Hi, next project. Our customers look after computers in other people's offices, and when a machine won't boot they end up driving there. I want a small remote KVM box: it plugs into the computer's HDMI and USB, and someone far away sees the screen and works the keyboard and mouse in a browser, firmware setup included. It needs HDMI in, USB-C to the computer, Ethernet, USB-C power from an ordinary 5 V, 2 A supply, and a USB-A port giving 0.5 A to a drive or accessory. Standard leads must seat fully: USB-C grips up to 12.35 x 6.5 mm, network plugs 11.7 mm wide and 9.3 mm high with the latch. A 21 mm wide USB stick has to fit beside the computer's lead.

It lives on a desk or shelf, on all year, in still air at 0 to 40 °C. It must be silent, need no cleaning and stay under 70 °C outside. Keep it within 90 x 70 x 22 mm and under 100 g, since technicians carry several. It sits beside small grey metal computers and should look like one of them, with no joints, screws or vents on the top or sides. Whoever is on site should see from above that it's alive, reset it with a bare finger, and swap it without tools. Shoving it against something flat mustn't reset it, and a 50 N thumb push mustn't break anything. It has to pass CISPR 32 class B for radio noise.

We'll make 50,000 a year and I'd like to build each for about 40 dollars. Our partner is a metalworking shop with an assembly bench. They'll buy hard tooling if it saves money within the year, but they won't run milling cutters under 6 mm diameter deeper than 10 mm. One person puts each box together with a hand driver and no jigs.

---

**What the brief fixes**

- Power: the electronics draw about 3 W, or 0.6 A at 5 V. With 0.5 A for the accessory that is 1.1 A of the supply's 2 A.
- Heat: 3 W must leave a closed box in still air at 40 °C.
- Ports: a 21 mm stick beside a 12.35 mm grip needs 10.5 + 6.2 = 16.7 mm between centres. I take 17 mm.
- Handling: 50 N on the reset button, which must not reach a tiny switch.
- Looks: everything that opens or fastens goes underneath.

**A case that is also the heat sink**

| Option | Verdict |
|---|---|
| Plastic case | A 2 mm wall over a 14 mm square chip is 0.002 / (0.2 x 0.000196) = 51 K/W. Straight through, 1.3 W needs 66 K. Out. |
| Fan or vents | Noise, dust, and holes in the visible faces. Out. |
| Extruded aluminium tube with end plates | Joints show at both ends. Out. |
| Die-cast aluminium | The silicon-rich alloys anodise unevenly, so it won't match its neighbours. Out. |
| One-piece wrought aluminium shell, cover underneath | Chosen. |

The shell is 80 x 60 x 17.5 mm, with a 2 mm roof and mostly 1.5 mm walls. Walls of 3 mm would add about 200 x 1.5 x 14 mm³, or 11 g, and the mass limit leaves only 10 g.

Cost decides how it is made. A solid block weighs 80 x 60 x 17.5 x 0.0027 = 227 g, and about three quarters would become chips. A forged tray starts near the final shape; whether 50,000 a year carries the dies has to be costed. It is then milled all over. Inside corners are R3.2, so a 6 mm cutter can work the 15.5 mm deep pocket.

**Five ports, one board**

| Option | Verdict |
|---|---|
| All ports in one long wall | Four 17 mm pitches plus half a socket at each end is 80 mm. A 90 mm case with 12 mm corner blocks leaves 66 mm. |
| Ports stacked two high | The flatter pairs could fit, but a second board and its connector work against the cost aim. |
| Power and network on the left end, the rest behind | Chosen. One board holds everything. |

The network jack sits in a notch, with 4.1 mm of its 11.8 mm body below the board's top. Standing on the board, it would be taller than the 9.1 mm up to the roof.

**Getting the board into a one-piece shell**

Sockets that poke through two walls at right angles would stop the board going in. The three rear sockets therefore stand 0.2 mm inside the rear wall. A bay 0.7 mm deep brings the plugs closer, leaving 0.8 mm of wall. The data opening is 13 x 7.1 mm, so the USB-C grip itself enters it.

Only the power socket enters its wall, by 1.15 mm. The board goes in tilted by 4.5°, slides 1.5 mm to the left and swings down about that socket. At that tilt its far edge is 72.1 x sin 4.5° = 5.7 mm out, enough to clear the corner posts, which stand 5.1 mm above their board seats. The chips then meet their pads almost squarely.

**From chip to roof**

The processor's top is 7.85 mm from the roof. Filling that with soft pad at 3 W/m K over 10 x 10 mm would cost 34 K at 1.3 W. Pedestals milled with the shell leave a 1.15 mm gap, which costs 5 K. Pads 1.5 mm thick are squeezed by 0.35 mm, or 23%.

**A flush button that spares its switch**

A pinhole needs a tool and a proud button gets pressed by accident. I use a flush 11 x 6 mm button in a 7 mm long guide with 0.08 mm of play a side.

The switch moves only 0.25 mm, which is too little to absorb the scatter of a rigid chain. A rubber cushion that gives about 0.12 mm/N goes between. The click comes at 0.25 + 2.6 x 0.12 = 0.56 mm. At 0.9 mm the button's flange meets the board's edge, and the switch feels about 0.65 / 0.12 = 5.4 N.

The rest of a 50 N push goes into the board. Four M2 screws at 0.15 N m each clamp with about 0.15 / (0.2 x 0.002) = 375 N. At a friction of 0.2 they hold 300 N.

**Light and radio noise**

A clear pipe carries the status light from the board to a 1.3 mm dot on top, near the front edge. Conductive foam joins the rear sockets' shells to the roof and closes the large data opening above the board. Board seats, post tops, cover ledge and foam land stay bare metal so that the case is earthed.

**Pieces and processes**

| Piece | Material | Process and what it asks |
|---|---|---|
| Shell | 6061-T6 | Forged with draft and 1 mm of stock, milled, tumbled, anodised; contact faces masked |
| Reset button | 6061-T6 | Milled from bar, tumbled, anodised |
| Cover | 5052-H32, 1.2 mm | Progressive die, tumbled, anodised; holes well away from edges |
| Light pipe | Clear PC | Moulded; draft, gate off the optical faces |
| Thermal pads, cushion, gasket, film | Filled silicone, EPDM, conductive foam, PET | Steel-rule die; flat shapes in stock thicknesses |
| Main board | FR-4, 1.2 mm | Six layers, reflowed |

Bought: chips, sockets, side-push switch, M2 x 5 screws and 8 x 1 mm rubber feet. The jack and switch have PPS housings that stand lead-free reflow.

**One person, one driver**

1. Lay the shell roof down. Glue in the light pipe and stick on the pads.
2. Stick the cushion to the button and push the button into its guide from inside. It stays there.
3. Stick the gasket on the soldered board, swing the board in and drive four screws.
4. Stick the film in the cover, drive four countersunk screws and put the feet over them.
5. Test video, USB, network, light and reset.

**Check against the brief**

| Target | Verdict |
|---|---|
| 90 x 70 x 22 mm | Met: 80 x 60 x 18.4 mm on its feet |
| Under 100 g | Met: about 90 g |
| 5 V, 2 A supply, 0.5 A accessory | Met: 1.1 A |
| Silent, no cleaning | Met: no fan or vents |
| Under 70 °C at 40 °C | Not shown yet, and to be tested. At 10 W/m² K, 3 W over all 14,200 mm² gives 61 °C; if the underside sheds nothing, 72 °C. Bare hands touch this metal, so in a hot room the firmware, going by the processor's own temperature sensor, must slow the video until the electronics, without the accessory, draw at most 2.5 W, which over the top and sides alone gives 40 + 2.5 / (10 x 0.00945) = 66 °C but a less fluid picture. The 10 is assumed; at 8.8 it would be 70 °C |
| Plugs seat | Met for USB-C and network: 0.3 mm round the USB-C grip; the network opening is 12.4 mm wide and 10.3 mm high. HDMI and USB-A sockets lie 1 mm behind the bay's floor; whether their plugs reach has to be checked |
| 21 mm stick beside the lead | Met, with 0.3 mm to spare |
| Clean top and sides | Met: the joint and screws are underneath |
| Light seen from above | Met by layout: a 1.3 mm dot; its LED isn't in the model yet |
| Finger reset, not by a flat surface | Met by layout: the face is flush and the click lies 0.56 mm in; the feel of a flush button is to be tested |
| 50 N push | Met by calculation: 300 N of grip at the button; a 20 mm strip of roof over the 57 mm span sees (50 x 57 / 4) / (20 x 2² / 6) = 53 MPa, and yields at about 275 |
| Swap without tools | Met: unplug and lift |
| CISPR 32 class B | To be tested |
| Browser control, on all year | Not shown: firmware isn't in the model, and the capacitors' life in this heat has to be worked out |
| Cutter limit, hand assembly | Met: cutters under 6 mm go 7 mm deep at most; no jigs |
| 50,000 a year, 40 dollars | Not costed, and every piece has to be priced before release; the forged blank, stamped cover, die-cut soft parts and single board are meant to serve it |

One weak spot I accept: nothing is sealed. Two stay open. At 66 °C bare metal burns a hand that holds it for seconds, so the electronics must draw less, or the buyer be asked to allow a wait before lifting. Stiff leads can drag a box this light, so it needs grippier feet. The rear wall is thin at the ports, but plug forces go through the socket legs into the board.

design.py (build123d, millimetres) builds the pieces and their assembly, and ends with product, the parts list, where each made piece names the folder of its shop programs. Its other words: bodies: what moves as one, the first standing still; joins: how the copies of a body hold; joints: a tree, each at 0 in the pose drawn; stops: copies that meet at the end of a range; followers: pushed along until they touch; order: each copy with the way it comes from, and how far; show: about six seconds of the product at work; yearly: how many are made in a year; spec: the ratings, loads, sizes and flows of such a product; turn: leaves its place by turning; tools: tool points with their payload; tolerances: datums, sizes and fits that matter, by piece.

FILE: design.py
"""Remote KVM-over-IP box: a fanless, one-piece aluminium case round a single board."""
from build123d import *


# Shell. Heights count from its rim.
LENGTH, WIDTH, HEIGHT = 80, 60, 17.5
CORNER = 7
EDGE, PORT_EDGE = 0.3, 0.2  # chamfers
ROOF, WALL, PORT_WALL = 2, 1.5, 1.2  # the left wall is the thin one
LIP, REBATE = 0.8, 1.3  # rim round the cover
INSIDE_R, BLOCK_R, BOSS_R = 3.2, 2, 2.5
POSTS = [(x, y) for x in (-35, 35) for y in (-23.5, 23.5)]  # cover screws
SEATS = [(x, y) for x in (-30, 30) for y in (-24, 24)]  # board screws
POST_X, SEAT_X, BLOCK_Y = 33, 28, 21.5  # inner faces of the stepped corner blocks
THREAD, THREAD_DEPTH, TAP_DRILL, TAP_DRILL_DEPTH = 2, 5.5, 1.6, 6.5  # M2; the last 1.2 is the tap's lead
SCREW_L, SCREW_HOLE = 5, 2.4

# Board and chips
BOARD_TOP, BOARD_T = 6.4, 1.2
BOARD_GAP = 0.3  # to the walls
TILT, SHIFT = 4.5, 1.5  # the tilted board puts its power socket into the left wall, and swings about it onto pads and seats
CPU_AT, CPU_W, CPU_H = (14, 0), 14, 1.25
BRIDGE_AT, BRIDGE_W, BRIDGE_H = (-18, 5.1), 9, 0.85
PAD_W, PAD_R, PAD_T, SQUEEZE = 10, 1, 1.5, 0.35
PEDESTALS = [(*at, BOARD_TOP + h + PAD_T - SQUEEZE) for at, h in ((CPU_AT, CPU_H), (BRIDGE_AT, BRIDGE_H))]

# Ports of the left end
POWER_Y, LAN_Y = 9, -9
USB_C_OPENING = (9.4, 3.8, 1.5)
LAN_OPENING_W, LAN_OPENING_TOP, LAN_OPENING_H = 12.4, 13.3, 7.8
LAN_NOTCH_W, LAN_NOTCH_Z, LAN_OPENING_R = 7, 3, 0.5
LAN_FACE = -LENGTH / 2 + PORT_WALL + 0.5
RECESS = 0.05  # the socket is brought forward, since the grip of a seated USB Type-C plug stops 0.45 before it

# Ports of the rear wall: the sockets stand behind it, and a shallow bay lets the plugs seat
DATA_X, PORT_PITCH = -0.5, 17
HDMI_X, USB_A_X = DATA_X - PORT_PITCH, DATA_X + PORT_PITCH
REAR_FACE = WIDTH / 2 - WALL - 0.2
BAY, BAY_Z, BAY_DEPTH = (57, 13, INSIDE_R), 9.5, 0.7
PORT_PLAY = 0.4  # round the HDMI and USB-A mouths
DATA_OPENING = (13, 7.1, 1)  # takes the grip of a USB Type-C plug, 12.35 x 6.5 at most
GASKET_T, GASKET_SETBACK, GASKET_SQUEEZE = 3, 0.4, 1.2  # bonds the rear sockets to the roof and closes the data opening

# Sockets: mouth at y = 0 facing -y, board at z = 0. A hole is (x, y, width, length), with a twin at -x.
# Their bodies
USB_C_MOUTH, USB_C_DEPTH, USB_C_TONGUE = (8.34, 2.56), 6.2, (6.69, 0.7)  # USB Type-C
USB_C_SHELL, USB_C_L, USB_C_Z = (8.94, 3.2), 7.3, 1.6
USB_C_LEGS, USB_C_PEGS = [(4.32, 2.6, 0.6, 1.2), (4.32, 6.78, 0.6, 1.7)], [(2.89, 6.25, 0.65, 0.65)]
USB_A_MOUTH, USB_A_DEPTH, USB_A_TONGUE = (12.5, 5.12), 8.88, (11.1, 1.84)  # USB Standard-A
USB_A_SHELL, USB_A_L, USB_A_Z = (13.1, 5.72), 15.3, 3.8
USB_A_LIP, USB_A_LIP_T = 0.65, 0.3
USB_A_LEGS, USB_A_PINS = [(6.57, 10.29, 2.3, 2.3)], [(1, 13, 0.95, 0.95), (3.5, 13, 0.95, 0.95)]
HDMI_MOUTH, HDMI_DEPTH, HDMI_TONGUE, HDMI_KEY = (14, 4.55), 7.5, (11.2, 1.3), 1.5  # HDMI type A
HDMI_SHEET, HDMI_L, HDMI_Z = 0.5, 11.5, 3.4
HDMI_LEGS = [(7.25, 4.565, 0.9, 1.7), (7.25, 10.525, 0.9, 2.7)]
LAN_MOUTH, LAN_SLOTS, LAN_STEP, LAN_PITCH = (11.9, 6.8), (6.3, 4.06), 1.5, 1.02  # RJ45, IEC 60603-7
LAN_CATCH, LAN_DEPTH, LAN_NOSE = 2.4, 8.7, 11
LAN_BODY, LAN_L, LAN_BASE, LAN_FLOOR = (15, 11.8), 14, -4.1, -0.3
LAN_LEGS, LAN_TAILS = [(8.9, 3, 0.6, 2.4), (8.9, 12, 0.6, 2.4)], 15.7
LEG_DROP, LEG_PLAY = BOARD_T + 0.5, 0.1

# Reset button: flush with the wall, and guided in a boss as deep as the posts
BUTTON_W, BUTTON_H, BUTTON_Z, BUTTON_PLAY = 11, 6, HEIGHT / 2, 0.08
GUIDE_L, GUIDE_W = LENGTH / 2 - POST_X, 17
FLANGE, FLANGE_T = 1, 0.8
CUSHION, CUSHION_T = (6, 3, 0.5), 1.5  # between button and plunger; it gives 0.12 a newton
TRAVEL = 0.9  # then the flange meets the board's edge, and the switch bears no more than the cushion's force
SWITCH_Z = BUTTON_Z - BOARD_TOP
SWITCH_BODY, SWITCH_PLUNGER, SWITCH_OUT, STROKE = (4.5, 2.55, 4.7), (2, 1.2), 0.85, 0.25
SWITCH_LEGS = [(2.35, 1.9, 0.6, 1.2)]  # frame legs that take the push
SWITCH_X = POST_X - FLANGE_T - CUSHION_T

# Status light
LIGHT_AT, DOT_D, DOT_SUNK = (0, -25), 1.3, 0.2
PIPE_BORE, PIPE_D, TIP_D, PIPE_Z, PIPE_DRAFT = 2.4, 2.3, 1.1, 8.6, 0.6
FUNNEL = 0.72  # the drill's point leads the pipe's tip into the dot
COLLAR_D, COLLAR_T = 4, 1
LIGHT_BOSS_L = 10  # from the front face

# Underside
COVER_T, COVER_PLAY, COUNTERSINK = 1.2, 0.15, 3.8
HEAD_D, HEAD_H = 3.5, 0.85  # JCIS 10-70 class 3 countersunk head
FILM_L, FILM_W, FILM_R, FILM_T = 62, 54, 2, 0.2
FOOT_D, FOOT_H = 8, 1
FEET = [(x, y) for x in (-34, 34) for y in (-23.5, 23.5)]
COVER_Z = REBATE - COVER_T
HEAD_SUNK = (COUNTERSINK - THREAD) / 2 - HEAD_H
RIM = FOOT_H - COVER_Z

SOCKETS = {"power": Location((RECESS - LENGTH / 2, POWER_Y), -90), "lan": Location((LAN_FACE, LAN_Y), -90),
           "hdmi": Location((HDMI_X, REAR_FACE), 180), "data": Location((DATA_X, REAR_FACE), 180),
           "usb_a": Location((USB_A_X, REAR_FACE), 180), "switch": Location((SWITCH_X, 0), 90)}
HOLES = {"power": USB_C_LEGS + USB_C_PEGS, "lan": LAN_LEGS, "hdmi": HDMI_LEGS, "data": USB_C_LEGS + USB_C_PEGS,
         "usb_a": USB_A_LEGS + USB_A_PINS, "switch": SWITCH_LEGS}
LEFT, REAR, RIGHT = (Plane((-LENGTH / 2, 0, 0), (0, -1, 0), (-1, 0, 0)), Plane((0, WIDTH / 2, 0), (-1, 0, 0), (0, 1, 0)),
                     Plane((LENGTH / 2, 0, 0), (0, 1, 0), (1, 0, 0)))
UP = (Align.CENTER, Align.CENTER, Align.MIN)
BACK = (Align.CENTER, Align.MIN, Align.MIN)


def plan(inset=0):
    with BuildSketch() as outline:
        RectangleRounded(LENGTH - 2 * inset, WIDTH - 2 * inset, CORNER - inset)
    return outline.sketch


def pocket_plan(block_x, light_boss=False):
    """The room between the walls, the corner blocks and the button's guide."""
    left, right, rear = PORT_WALL - LENGTH / 2, LENGTH / 2 - WALL, WIDTH / 2 - WALL
    with BuildSketch() as room:
        with Locations((left, 0)):
            Rectangle(right - left, 2 * BLOCK_Y, align=(Align.MIN, Align.CENTER))
        Rectangle(2 * block_x, 2 * rear)
        with Locations((POST_X, 0)):
            Rectangle(GUIDE_L, GUIDE_W, align=(Align.MIN, Align.CENTER), mode=Mode.SUBTRACT)
        corners = [v for v in room.vertices() if left + 1 < v.X < right - 1 and abs(v.Y) < rear - 1]
        fillet(corners, BLOCK_R)
        if light_boss:
            with Locations((LIGHT_AT[0], -WIDTH / 2)):
                SlotOverall(2 * LIGHT_BOSS_L, 2 * BOSS_R, rotation=90, mode=Mode.SUBTRACT)
        fillet([v for v in room.vertices() if not (left + 1 < v.X < right - 1 and abs(v.Y) < rear - 1)], INSIDE_R)
    return room.sketch


def hdmi_outline(grow):
    w, h = HDMI_MOUTH[0] / 2 + grow, HDMI_MOUTH[1] / 2 + grow
    with BuildSketch() as outline:
        Polygon((w, h), (-w, h), (-w, HDMI_KEY - h), (HDMI_KEY - w, -h), (w - HDMI_KEY, -h), (w, HDMI_KEY - h), align=None)
        fillet(outline.vertices(), 0.4 + grow)
    return outline.sketch


def rounded_polygon(corners):
    """Each corner is (x, y, radius)."""
    with BuildSketch() as outline:
        Polygon(*[(x, y) for x, y, _ in corners], align=None)
        for x, y, radius in corners:
            fillet(outline.vertices().sort_by_distance((x, y))[0], radius)
    return outline.sketch


def left_openings():
    with BuildSketch() as ports:
        with Locations((-LAN_Y, LAN_OPENING_TOP)):
            Rectangle(LAN_OPENING_W, LAN_OPENING_H, align=(Align.CENTER, Align.MAX))
            Rectangle(LAN_NOTCH_W, LAN_OPENING_TOP - LAN_NOTCH_Z, align=(Align.CENTER, Align.MAX))
        fillet(ports.vertices(), LAN_OPENING_R)
        with Locations((-POWER_Y, BOARD_TOP + USB_C_Z)):
            RectangleRounded(*USB_C_OPENING)
    return ports.sketch


def rear_bay():
    with BuildSketch() as bay:
        with Locations((-DATA_X, BAY_Z)):
            RectangleRounded(*BAY)
    return bay.sketch


def rear_openings():
    hdmi = hdmi_outline(PORT_PLAY)
    with BuildSketch() as ports:
        with Locations((-HDMI_X, BOARD_TOP + HDMI_Z)):
            add(hdmi)
        with Locations((-DATA_X, BOARD_TOP + USB_C_Z)):
            RectangleRounded(*DATA_OPENING)
        with Locations((-USB_A_X, BOARD_TOP + USB_A_Z)):
            RectangleRounded(USB_A_MOUTH[0] + 2 * PORT_PLAY, USB_A_MOUTH[1] + 2 * PORT_PLAY, 0.8)
    return ports.sketch


def button_opening():
    with BuildSketch() as port:
        with Locations((0, BUTTON_Z)):
            SlotOverall(BUTTON_W, BUTTON_H)
    return port.sketch


def make_shell():
    levels = [(plan(LIP), REBATE), (pocket_plan(POST_X), BOARD_TOP), (pocket_plan(SEAT_X), PIPE_Z),
              (pocket_plan(SEAT_X, light_boss=True), HEIGHT - ROOF)]
    walls = [(LEFT, left_openings(), PORT_WALL, PORT_EDGE), (REAR, rear_bay(), BAY_DEPTH, PORT_EDGE),
             (REAR.offset(-BAY_DEPTH), rear_openings(), WALL - BAY_DEPTH, PORT_EDGE), (RIGHT, button_opening(), GUIDE_L, EDGE)]
    with BuildPart() as shell:
        extrude(plan(), HEIGHT)
        chamfer(shell.edges().filter_by(Plane.XY), EDGE)
        for outline, depth in levels:
            extrude(outline, depth, dir=(0, 0, 1), mode=Mode.SUBTRACT)
        for x, y, z in PEDESTALS:
            with BuildSketch(Plane.XY.offset(z)):
                with Locations((x, y)):
                    RectangleRounded(PAD_W, PAD_W, PAD_R)
            extrude(amount=HEIGHT - ROOF - z)
        for wall, openings, depth, edge in walls:
            with BuildSketch(wall):
                add(openings)
            extrude(amount=-depth, mode=Mode.SUBTRACT)
            face = next(f for f in shell.faces().filter_by(wall) if abs(wall.to_local_coords(f.center()).Z) < 0.01)
            chamfer([e for rim in face.inner_wires() for e in rim.edges()], edge)
        with Locations(*[(*at, REBATE) for at in POSTS], *[(*at, BOARD_TOP) for at in SEATS]):
            Cylinder(THREAD / 2, THREAD_DEPTH, align=UP, mode=Mode.SUBTRACT)
            Cylinder(TAP_DRILL / 2, TAP_DRILL_DEPTH, align=UP, mode=Mode.SUBTRACT)
        with Locations((*LIGHT_AT, PIPE_Z)):
            Cylinder(PIPE_BORE / 2, HEIGHT - ROOF - PIPE_Z, align=UP, mode=Mode.SUBTRACT)
            Cylinder(DOT_D / 2, HEIGHT, align=UP, mode=Mode.SUBTRACT)
        with Locations((*LIGHT_AT, HEIGHT - ROOF)):
            Cone(PIPE_BORE / 2, 0, FUNNEL, align=UP, mode=Mode.SUBTRACT)
    return shell.part


def make_button():
    """z = 0 is the flange's front."""
    with BuildPart() as button:
        with BuildSketch():
            SlotOverall(BUTTON_W - 2 * BUTTON_PLAY, BUTTON_H - 2 * BUTTON_PLAY)
        extrude(amount=GUIDE_L)
        chamfer(button.edges().group_by(Axis.Z)[-1], EDGE)
        with BuildSketch():
            SlotOverall(BUTTON_W + 2 * FLANGE, BUTTON_H + 2 * FLANGE)
        extrude(amount=-FLANGE_T)
    return button.part


def make_cushion():
    with BuildPart() as cushion:
        with BuildSketch():
            RectangleRounded(*CUSHION)
        extrude(amount=-CUSHION_T)
    return cushion.part


def gasket_corners():
    """A bar over the HDMI and USB-A sockets, with two legs astride the data socket; y = 0 is the board."""
    top, foot, end, leg = HEIGHT - ROOF - BOARD_TOP + GASKET_SQUEEZE, BOARD_GAP, PORT_PITCH + 6, 8
    hdmi, usb_a = HDMI_Z + HDMI_MOUTH[1] / 2 + HDMI_SHEET, USB_A_Z + USB_A_SHELL[1] / 2
    side, data = USB_C_SHELL[0] / 2, USB_C_Z + USB_C_SHELL[1] / 2
    return [(-end, top, 0.5), (-end, hdmi, 0.5), (-leg, hdmi, 0.5), (-leg, foot, 0.5), (-side, foot, 0.5), (-side, data, 1.5),
            (side, data, 1.5), (side, foot, 0.5), (leg, foot, 0.5), (leg, usb_a, 0.5), (end, usb_a, 0.5), (end, top, 0.5)]


def make_gasket():
    outline = rounded_polygon(gasket_corners())
    with BuildPart() as gasket:
        extrude(outline, GASKET_T)
    return gasket.part


def make_light_pipe():
    """z = 0 is the collar's seat."""
    shank = HEIGHT - ROOF - PIPE_Z - 0.2
    with BuildPart() as pipe:
        with BuildSketch():
            Circle(COLLAR_D / 2)
        extrude(amount=-COLLAR_T, taper=3)
        with BuildSketch():
            Circle(PIPE_D / 2)
        extrude(amount=shank, taper=PIPE_DRAFT)
        with BuildSketch(Plane.XY.offset(shank)):
            Circle(TIP_D / 2)
        extrude(amount=HEIGHT - DOT_SUNK - PIPE_Z - shank, taper=PIPE_DRAFT)
    return pipe.part


def make_cover():
    with BuildPart() as cover:
        extrude(plan(LIP + COVER_PLAY), COVER_T)
        with Locations(*[Location(at, (180, 0, 0)) for at in POSTS]):
            CounterSinkHole(SCREW_HOLE / 2, COUNTERSINK / 2, counter_sink_angle=90)
    return cover.part


def make_film():
    with BuildPart() as film:
        with BuildSketch():
            RectangleRounded(FILM_L, FILM_W, FILM_R)
        extrude(amount=FILM_T)
    return film.part


def make_thermal_pad():
    with BuildPart() as pad:
        with BuildSketch():
            RectangleRounded(PAD_W, PAD_W, PAD_R)
        extrude(amount=-PAD_T)
    return pad.part


def board_plan():
    """Clear of the walls and the posts, and notched for the sunk RJ45 jack and the button's flange."""
    left, rear = -LENGTH / 2 + PORT_WALL + BOARD_GAP, WIDTH / 2 - WALL - BOARD_GAP
    side, step, stop = POST_X - BOARD_GAP, BLOCK_Y - BOARD_GAP, POST_X - FLANGE_T - TRAVEL
    notch_x, notch_w = LAN_FACE + LAN_L + BOARD_GAP, LAN_BODY[0] / 2 + BOARD_GAP
    return rounded_polygon([(-side, rear, 3), (-side, step, 2.3), (left, step, 3), (left, LAN_Y + notch_w, 1),
                            (notch_x, LAN_Y + notch_w, 0.5), (notch_x, LAN_Y - notch_w, 0.5), (left, LAN_Y - notch_w, 1),
                            (left, -step, 3), (-side, -step, 2.3), (-side, -rear, 3), (side, -rear, 3),
                            (side, -GUIDE_W / 2, 0.5), (stop, -GUIDE_W / 2, 0.6), (stop, GUIDE_W / 2, 0.6), (side, GUIDE_W / 2, 0.5), (side, rear, 3)])


def make_board():
    outline = board_plan()
    with BuildPart() as board:
        with BuildSketch():
            add(outline)
            with Locations(*SEATS):
                Circle(1.1, mode=Mode.SUBTRACT)
            for name, place in SOCKETS.items():
                for x, y, w, l in HOLES[name]:
                    with Locations(place * Pos(x, y), place * Pos(-x, y)):
                        SlotOverall(l, w, rotation=90, mode=Mode.SUBTRACT) if l > w else Circle(w / 2, mode=Mode.SUBTRACT)
        extrude(amount=BOARD_T)
    return board.part


# Bought parts

def legs(holes, top):
    """Flat legs that stand in the board's holes."""
    return [Pos(side * x, y, -LEG_DROP) * Box(0.3, l - 2 * LEG_PLAY, LEG_DROP + top, align=UP, mode=Mode.PRIVATE)
            for x, y, _, l in holes for side in (-1, 1)]


def mouth(z, y=0):
    return Plane((0, y, z), (-1, 0, 0), (0, 1, 0))


def make_usb_c():
    pins = legs(USB_C_LEGS, USB_C_Z)
    with BuildPart() as socket:
        with BuildSketch(mouth(USB_C_Z)):
            RectangleRounded(*USB_C_SHELL, 1.5)
        extrude(amount=USB_C_L)
        add(pins)
        with BuildSketch(mouth(USB_C_Z)):
            RectangleRounded(*USB_C_MOUTH, 1.2)
        extrude(amount=USB_C_DEPTH, mode=Mode.SUBTRACT)
        with BuildSketch(mouth(USB_C_Z, USB_C_DEPTH)):
            Rectangle(*USB_C_TONGUE)
        extrude(amount=-4.45)
    return socket.part


def make_usb_a():
    pins = legs(USB_A_LEGS, USB_A_Z) + legs(USB_A_PINS, 1)
    with BuildPart() as socket:
        with BuildSketch(mouth(USB_A_Z)):
            RectangleRounded(*USB_A_SHELL, 0.6)
        extrude(amount=USB_A_L)
        with BuildSketch(mouth(USB_A_Z)):  # flared lips
            Rectangle(USB_A_SHELL[0] + 2 * USB_A_LIP, USB_A_SHELL[1] - 2)
            Rectangle(USB_A_SHELL[0] - 2, USB_A_SHELL[1] + 2 * USB_A_LIP)
        extrude(amount=USB_A_LIP_T)
        with Locations((0, 3, 0)):
            Box(10, USB_A_L - 3, USB_A_Z, align=BACK)
        add(pins)
        with BuildSketch(mouth(USB_A_Z)):
            RectangleRounded(*USB_A_MOUTH, 0.3)
        extrude(amount=USB_A_DEPTH, mode=Mode.SUBTRACT)
        with BuildSketch(mouth(USB_A_Z + 1, USB_A_DEPTH)):
            Rectangle(*USB_A_TONGUE)
        extrude(amount=-8.38)
    return socket.part


def make_hdmi():
    outside, inside, pins = hdmi_outline(HDMI_SHEET), hdmi_outline(0), legs(HDMI_LEGS, HDMI_Z)
    with BuildPart() as socket:
        with BuildSketch(mouth(HDMI_Z)):
            add(outside)
        extrude(amount=HDMI_L)
        with Locations((0, 3, 0)):
            Box(11, HDMI_L - 3, HDMI_Z, align=BACK)
        add(pins)
        with BuildSketch(mouth(HDMI_Z)):
            add(inside)
        extrude(amount=HDMI_DEPTH, mode=Mode.SUBTRACT)
        with BuildSketch(mouth(HDMI_Z + 0.3, HDMI_DEPTH)):
            Rectangle(*HDMI_TONGUE)
        extrude(amount=-6.3)
    return socket.part


def make_rj45():
    pins, ceiling = legs(LAN_LEGS, 0.3), LAN_FLOOR + LAN_MOUTH[1]
    with BuildPart() as jack:
        with Locations((0, 0, LAN_BASE)):
            Box(LAN_BODY[0], LAN_L, LAN_BODY[1], align=BACK)
        for x, y, _, l in LAN_LEGS:  # wings that lie on the board
            with Locations((0, y, 0)):
                Box(2 * x + 0.3, l, 0.3, align=UP)
        add(pins)
        with Locations((0, LAN_L, 0)), GridLocations(LAN_PITCH, 0, 8, 1):  # solder tails
            Box(0.4, LAN_TAILS - LAN_L + 0.5, 0.25, align=BACK)
        with Locations((0, 0, LAN_FLOOR)):
            Box(LAN_MOUTH[0], LAN_DEPTH, LAN_MOUTH[1], align=BACK, mode=Mode.SUBTRACT)
        with Locations((0, 0, LAN_FLOOR - LAN_STEP)):
            Box(LAN_SLOTS[0], LAN_NOSE, LAN_STEP + 2, align=BACK, mode=Mode.SUBTRACT)
        with Locations((0, 0, LAN_FLOOR - 2 * LAN_STEP)):
            Box(LAN_SLOTS[1], LAN_CATCH, LAN_STEP, align=BACK, mode=Mode.SUBTRACT)
        with Locations((0, LAN_CATCH, LAN_FLOOR - 2 * LAN_STEP)):  # the plug's latch springs out behind the catch
            Box(LAN_SLOTS[0], LAN_NOSE - LAN_CATCH, LAN_STEP, align=BACK, mode=Mode.SUBTRACT)
    return jack.part


def make_switch_body():
    pins = legs(SWITCH_LEGS, SWITCH_BODY[2])
    with BuildPart() as body:
        with Locations((0, SWITCH_OUT, 0)):
            Box(*SWITCH_BODY, align=BACK)
        add(pins)
        with BuildSketch(mouth(SWITCH_Z, SWITCH_OUT)):
            Rectangle(SWITCH_PLUNGER[0] + 0.1, SWITCH_PLUNGER[1] + 0.1)
        extrude(amount=1 + STROKE, mode=Mode.SUBTRACT)
    return body.part


def make_switch_plunger():
    with BuildPart() as plunger:
        with BuildSketch(mouth(SWITCH_Z)):
            Rectangle(*SWITCH_PLUNGER)
        extrude(amount=SWITCH_OUT + 1)
    return plunger.part


def make_chip(width, height):
    with BuildPart() as chip:
        Box(width, width, height, align=UP)
    return chip.part


def make_board_screw():
    with BuildPart() as screw:
        Cylinder(2, 1.6, align=UP)
        fillet(screw.edges().sort_by(Axis.Z)[-1], 0.8)
        with Locations((0, 0, -SCREW_L)):
            Cylinder(THREAD / 2, SCREW_L, align=UP)
        with Locations(Location((0, 0, 1.6), 0), Location((0, 0, 1.6), 90)):
            Box(2, 0.5, 2, mode=Mode.SUBTRACT)
    return screw.part


def make_cover_screw():
    cone = (HEAD_D - THREAD) / 2
    with BuildPart() as screw:
        with Locations((0, 0, -SCREW_L)):
            Cylinder(THREAD / 2, SCREW_L, align=UP)
        with Locations((0, 0, -HEAD_H)):
            Cone(THREAD / 2, HEAD_D / 2, cone, align=UP)
        with Locations((0, 0, cone - HEAD_H)):
            Cylinder(HEAD_D / 2, HEAD_H - cone, align=UP)
        with Locations(Location((0, 0, 0), 0), Location((0, 0, 0), 90)):
            Box(1.9, 0.5, 1.6, mode=Mode.SUBTRACT)
    return screw.part

def make_foot():
    with BuildPart() as foot:
        with Locations((0, 0, -FOOT_H)):
            Cone(0.42 * FOOT_D, FOOT_D / 2, FOOT_H, align=UP)
    return foot.part

if __name__ == "__main__":
    case, deck = Pos(Z=RIM), Pos(Z=RIM + BOARD_TOP)
    usb_c, pad, foot = make_usb_c(), make_thermal_pad(), make_foot()
    board_screw, cover_screw = make_board_screw(), make_cover_screw()
    assembly = Compound(children=[
        case * make_shell(),  # Shell-1
        case * RIGHT.location * Pos(0, BUTTON_Z, -GUIDE_L) * make_button(),  # Reset button-1
        case * RIGHT.location * Pos(0, BUTTON_Z, -GUIDE_L - FLANGE_T) * make_cushion(),  # Button cushion-1
        case * Pos(*LIGHT_AT, PIPE_Z) * make_light_pipe(),  # Light pipe-1
        *[case * Pos(at) * pad for at in PEDESTALS],  # Thermal pad
        deck * Pos(Z=-BOARD_T) * make_board(),  # Main board-1
        deck * Pos(CPU_AT) * make_chip(CPU_W, CPU_H),  # Processor-1
        deck * Pos(BRIDGE_AT) * make_chip(BRIDGE_W, BRIDGE_H),  # Capture bridge-1
        deck * SOCKETS["power"] * usb_c,  # Power socket-1
        deck * SOCKETS["data"] * usb_c,  # Data socket-1
        deck * SOCKETS["lan"] * make_rj45(),  # RJ45 jack-1
        deck * SOCKETS["hdmi"] * make_hdmi(),  # HDMI socket-1
        deck * SOCKETS["usb_a"] * make_usb_a(),  # USB-A socket-1
        deck * Location((DATA_X, REAR_FACE - GASKET_SETBACK, 0), (90, 0, 0)) * make_gasket(),  # Port gasket-1
        deck * SOCKETS["switch"] * make_switch_body(),  # Switch body-1
        deck * SOCKETS["switch"] * make_switch_plunger(),  # Switch plunger-1
        *[deck * Location((*at, -BOARD_T), (180, 0, 0)) * board_screw for at in SEATS],  # Board screw
        case * Pos(Z=COVER_Z) * make_cover(),  # Cover-1
        case * Pos(Z=REBATE) * make_film(),  # Insulating film-1
        *[case * Location((*at, COVER_Z + HEAD_SUNK), (180, 0, 0)) * cover_screw for at in POSTS],  # Cover screw
        *[case * Pos(*at, COVER_Z) * foot for at in FEET],  # Foot
    ])


def copies(name, count):
    return [f"{name}-{n + 1}" for n in range(count)]


GREY = "#7f8594 anodised aluminium"
SWITCH = "side-push tactile switch 4.5 x 3.4 x 4.7, with frame legs, 2.6 N"
USB_C = {"bought": "USB-C receptacle, 16 pins, top mount, 3 A", "material": "stainless steel 304", "finish": "nickel", "inside": "black plastic", "grams": 0.6}
SOLDERED = ["Processor-1", "Capture bridge-1", "Power socket-1", "Data socket-1", "RJ45 jack-1", "HDMI socket-1", "USB-A socket-1"]
BELOW, ABOVE = {"from": [0, 0, -1], "travel": 25}, {"from": [0, 0, 1], "travel": 15}
PUSH = {"type": "slide", "on": "case", "axis": [-1, 0, 0]}
SWING = {"at": [(PORT_WALL - LENGTH) / 2, POWER_Y, RIM + BOARD_TOP + USB_C_Z], "axis": [0, 1, 0], "angle": TILT}

product = {
    "name": "Remote KVM-over-IP box",
    "yearly": 50000,
    "pieces": {
        # The seats, the post tops and ledge, the roof over the gasket and the cover's inner rim are masked, and stay bare metal
        "Shell": {"folder": "shell", "material": "aluminium 6061-T6", "finish": GREY},
        "Reset button": {"folder": "reset_button", "material": "aluminium 6061-T6", "finish": GREY},
        "Button cushion": {"folder": "button_cushion", "material": "rubber EPDM", "finish": "black rubber"},  # 40 Shore A
        "Port gasket": {"folder": "port_gasket", "material": "foam", "finish": "grey rubber"},  # conductive, nickel-copper plated, drawn unsqueezed
        "Cover": {"folder": "cover", "material": "aluminium 5052-H32", "finish": GREY},
        "Light pipe": {"folder": "light_pipe", "material": "PC", "finish": "clear"},
        "Thermal pad": {"folder": "thermal_pad", "material": "silicone", "finish": "light blue rubber"},  # ceramic-filled, 20 Shore 00, drawn unsqueezed
        "Insulating film": {"folder": "insulating_film", "material": "PET", "finish": "black plastic"},
        "Main board": {"folder": "main_board", "material": "FR4", "finish": "green plastic"},
        "Processor": {"bought": "quad-core video processor chip, BGA-256 14 x 14, 1.3 W", "finish": "black plastic", "grams": 0.5},
        "Capture bridge": {"bought": "HDMI to MIPI CSI-2 bridge chip, QFN-64 9 x 9, 0.5 W", "finish": "black plastic", "grams": 0.2},
        "Power socket": USB_C,
        "Data socket": USB_C,
        # The jack and the switch have surface tails, and their mouldings bear lead-free reflow
        "RJ45 jack": {"bought": "RJ45 jack 8P8C, sunk mount, latch down", "material": "PPS-GF40", "finish": "black plastic", "grams": 2.5},
        "HDMI socket": {"bought": "HDMI type A receptacle, 19 pins", "material": "brass C260", "finish": "nickel", "inside": "black plastic", "grams": 2},
        "USB-A socket": {"bought": "USB 2.0 Standard-A receptacle, 1.5 A", "material": "brass C260", "finish": "nickel", "inside": "black plastic", "grams": 1.8},
        "Switch body": {"bought": SWITCH, "material": "PPS-GF40", "finish": "black plastic", "grams": 0.08},
        "Switch plunger": {"bought": SWITCH, "material": "PPS-GF40", "finish": "grey plastic", "grams": 0.01},
        "Board screw": {"bought": f"ISO7045 M2x{SCREW_L}"},
        "Cover screw": {"bought": f"JCIS 10-70 class 3 cross-recess countersunk screw M2 x {SCREW_L}", "material": "bolt steel 23MnB4", "finish": "zinc steel", "grams": 0.14,
                        "threads": [{"male": True, "d": THREAD, "pitch": 0.4, "from": [0, 0, -1], "to": [0, 0, -SCREW_L]}]},
        "Foot": {"bought": f"FOOT {FOOT_D}x{FOOT_H}", "finish": "black rubber"},
    },
    "bodies": {"case": ["Shell-1"], "button": ["Reset button-1", "Button cushion-1"], "plunger": ["Switch plunger-1"]},
    # The light pipe is glued at its collar; film, cushion, gasket, pads and feet are self-adhesive
    "joins": [["Light pipe-1", "Shell-1", "glue"], ["Insulating film-1", "Cover-1", "glue"], ["Button cushion-1", "Reset button-1", "glue"],
              ["Port gasket-1", "Data socket-1", "glue"],
              *[[pad, "Shell-1", "glue"] for pad in copies("Thermal pad", 2)],
              *[[foot, "Cover-1", "glue"] for foot in copies("Foot", 4)],
              *[[part, "Main board-1", "solder"] for part in SOLDERED + ["Switch body-1"]]],
    "joints": [{"name": "reset", "moves": "button", "at": [LENGTH / 2, 0, RIM + BUTTON_Z], "range": [0, TRAVEL], **PUSH},
               {"name": "switch", "moves": "plunger", "at": [SWITCH_X, 0, RIM + BUTTON_Z], "range": [0, STROKE], **PUSH}],
    "followers": [{"joint": "switch", "between": ["Switch plunger-1", "Button cushion-1"], "toward": -1}],
    "stops": [{"joint": "reset", "at": 0, "between": ["Reset button-1", "Shell-1"]},
              {"joint": "reset", "at": TRAVEL, "between": ["Reset button-1", "Main board-1"]}],
    "order": [
        {"put": ["Shell-1"]},
        {"put": ["Light pipe-1", *copies("Thermal pad", 2)], **BELOW},
        {"group": "key", "steps": [{"put": ["Reset button-1"]}, {"put": ["Button cushion-1"], "from": [-1, 0, 0], "travel": 5}]},
        {"put": ["@key"], "path": [[-GUIDE_L - 1, 0, 0], [0, 0, -25]]},
        {"group": "board", "steps": [{"put": ["Main board-1"]}, {"put": SOLDERED, **ABOVE},
                                     {"put": ["Switch body-1", "Switch plunger-1"], **ABOVE}, {"put": ["Port gasket-1"], **ABOVE}]},
        {"put": ["@board"], "turn": SWING, "path": [[SHIFT, 0, 0], [0, 0, -25]]},
        {"put": copies("Board screw", 4), **BELOW},
        {"group": "base", "steps": [{"put": ["Cover-1"]}, {"put": ["Insulating film-1"], **ABOVE}]},
        {"put": ["@base"], **BELOW},
        {"put": copies("Cover screw", 4), **BELOW},
        {"put": copies("Foot", 4), **BELOW},
    ],
    "show": [{"light": True, "seconds": 1.5}, {"move": {"reset": TRAVEL}, "seconds": 1}, {"light": False, "seconds": 1},
             {"move": {"reset": 0}, "seconds": 1}, {"light": True, "seconds": 1.5}],
    "tolerances": {"Shell": {"general": "ISO 2768-fH", "features": [{"at": list(at), "place": 0.05} for at in PEDESTALS]}},
    "spec": {
        "size": [LENGTH, WIDTH, HEIGHT + RIM], "grams": 90, "volts": 5, "watts": 3, "celsius": [-20, 70],  # stored; it works from 0 to 40
        "mates": [["RJ45 jack-1", "RJ45 jack"], ["Power socket-1", "USB Type-C"], ["Data socket-1", "USB Type-C"],
                  ["HDMI socket-1", "HDMI type A"], ["USB-A socket-1", "USB Standard-A"]],
        "swap": {"pull": [0, 0, 1], "grip": "Shell-1", "tools": False},  # it has no bay or latch: unplug it and lift it off the desk
        "work": [{"drive": "reset", "by": "finger", "out": "switch", "travel": STROKE, "newtons": 2.6}],
    },
}
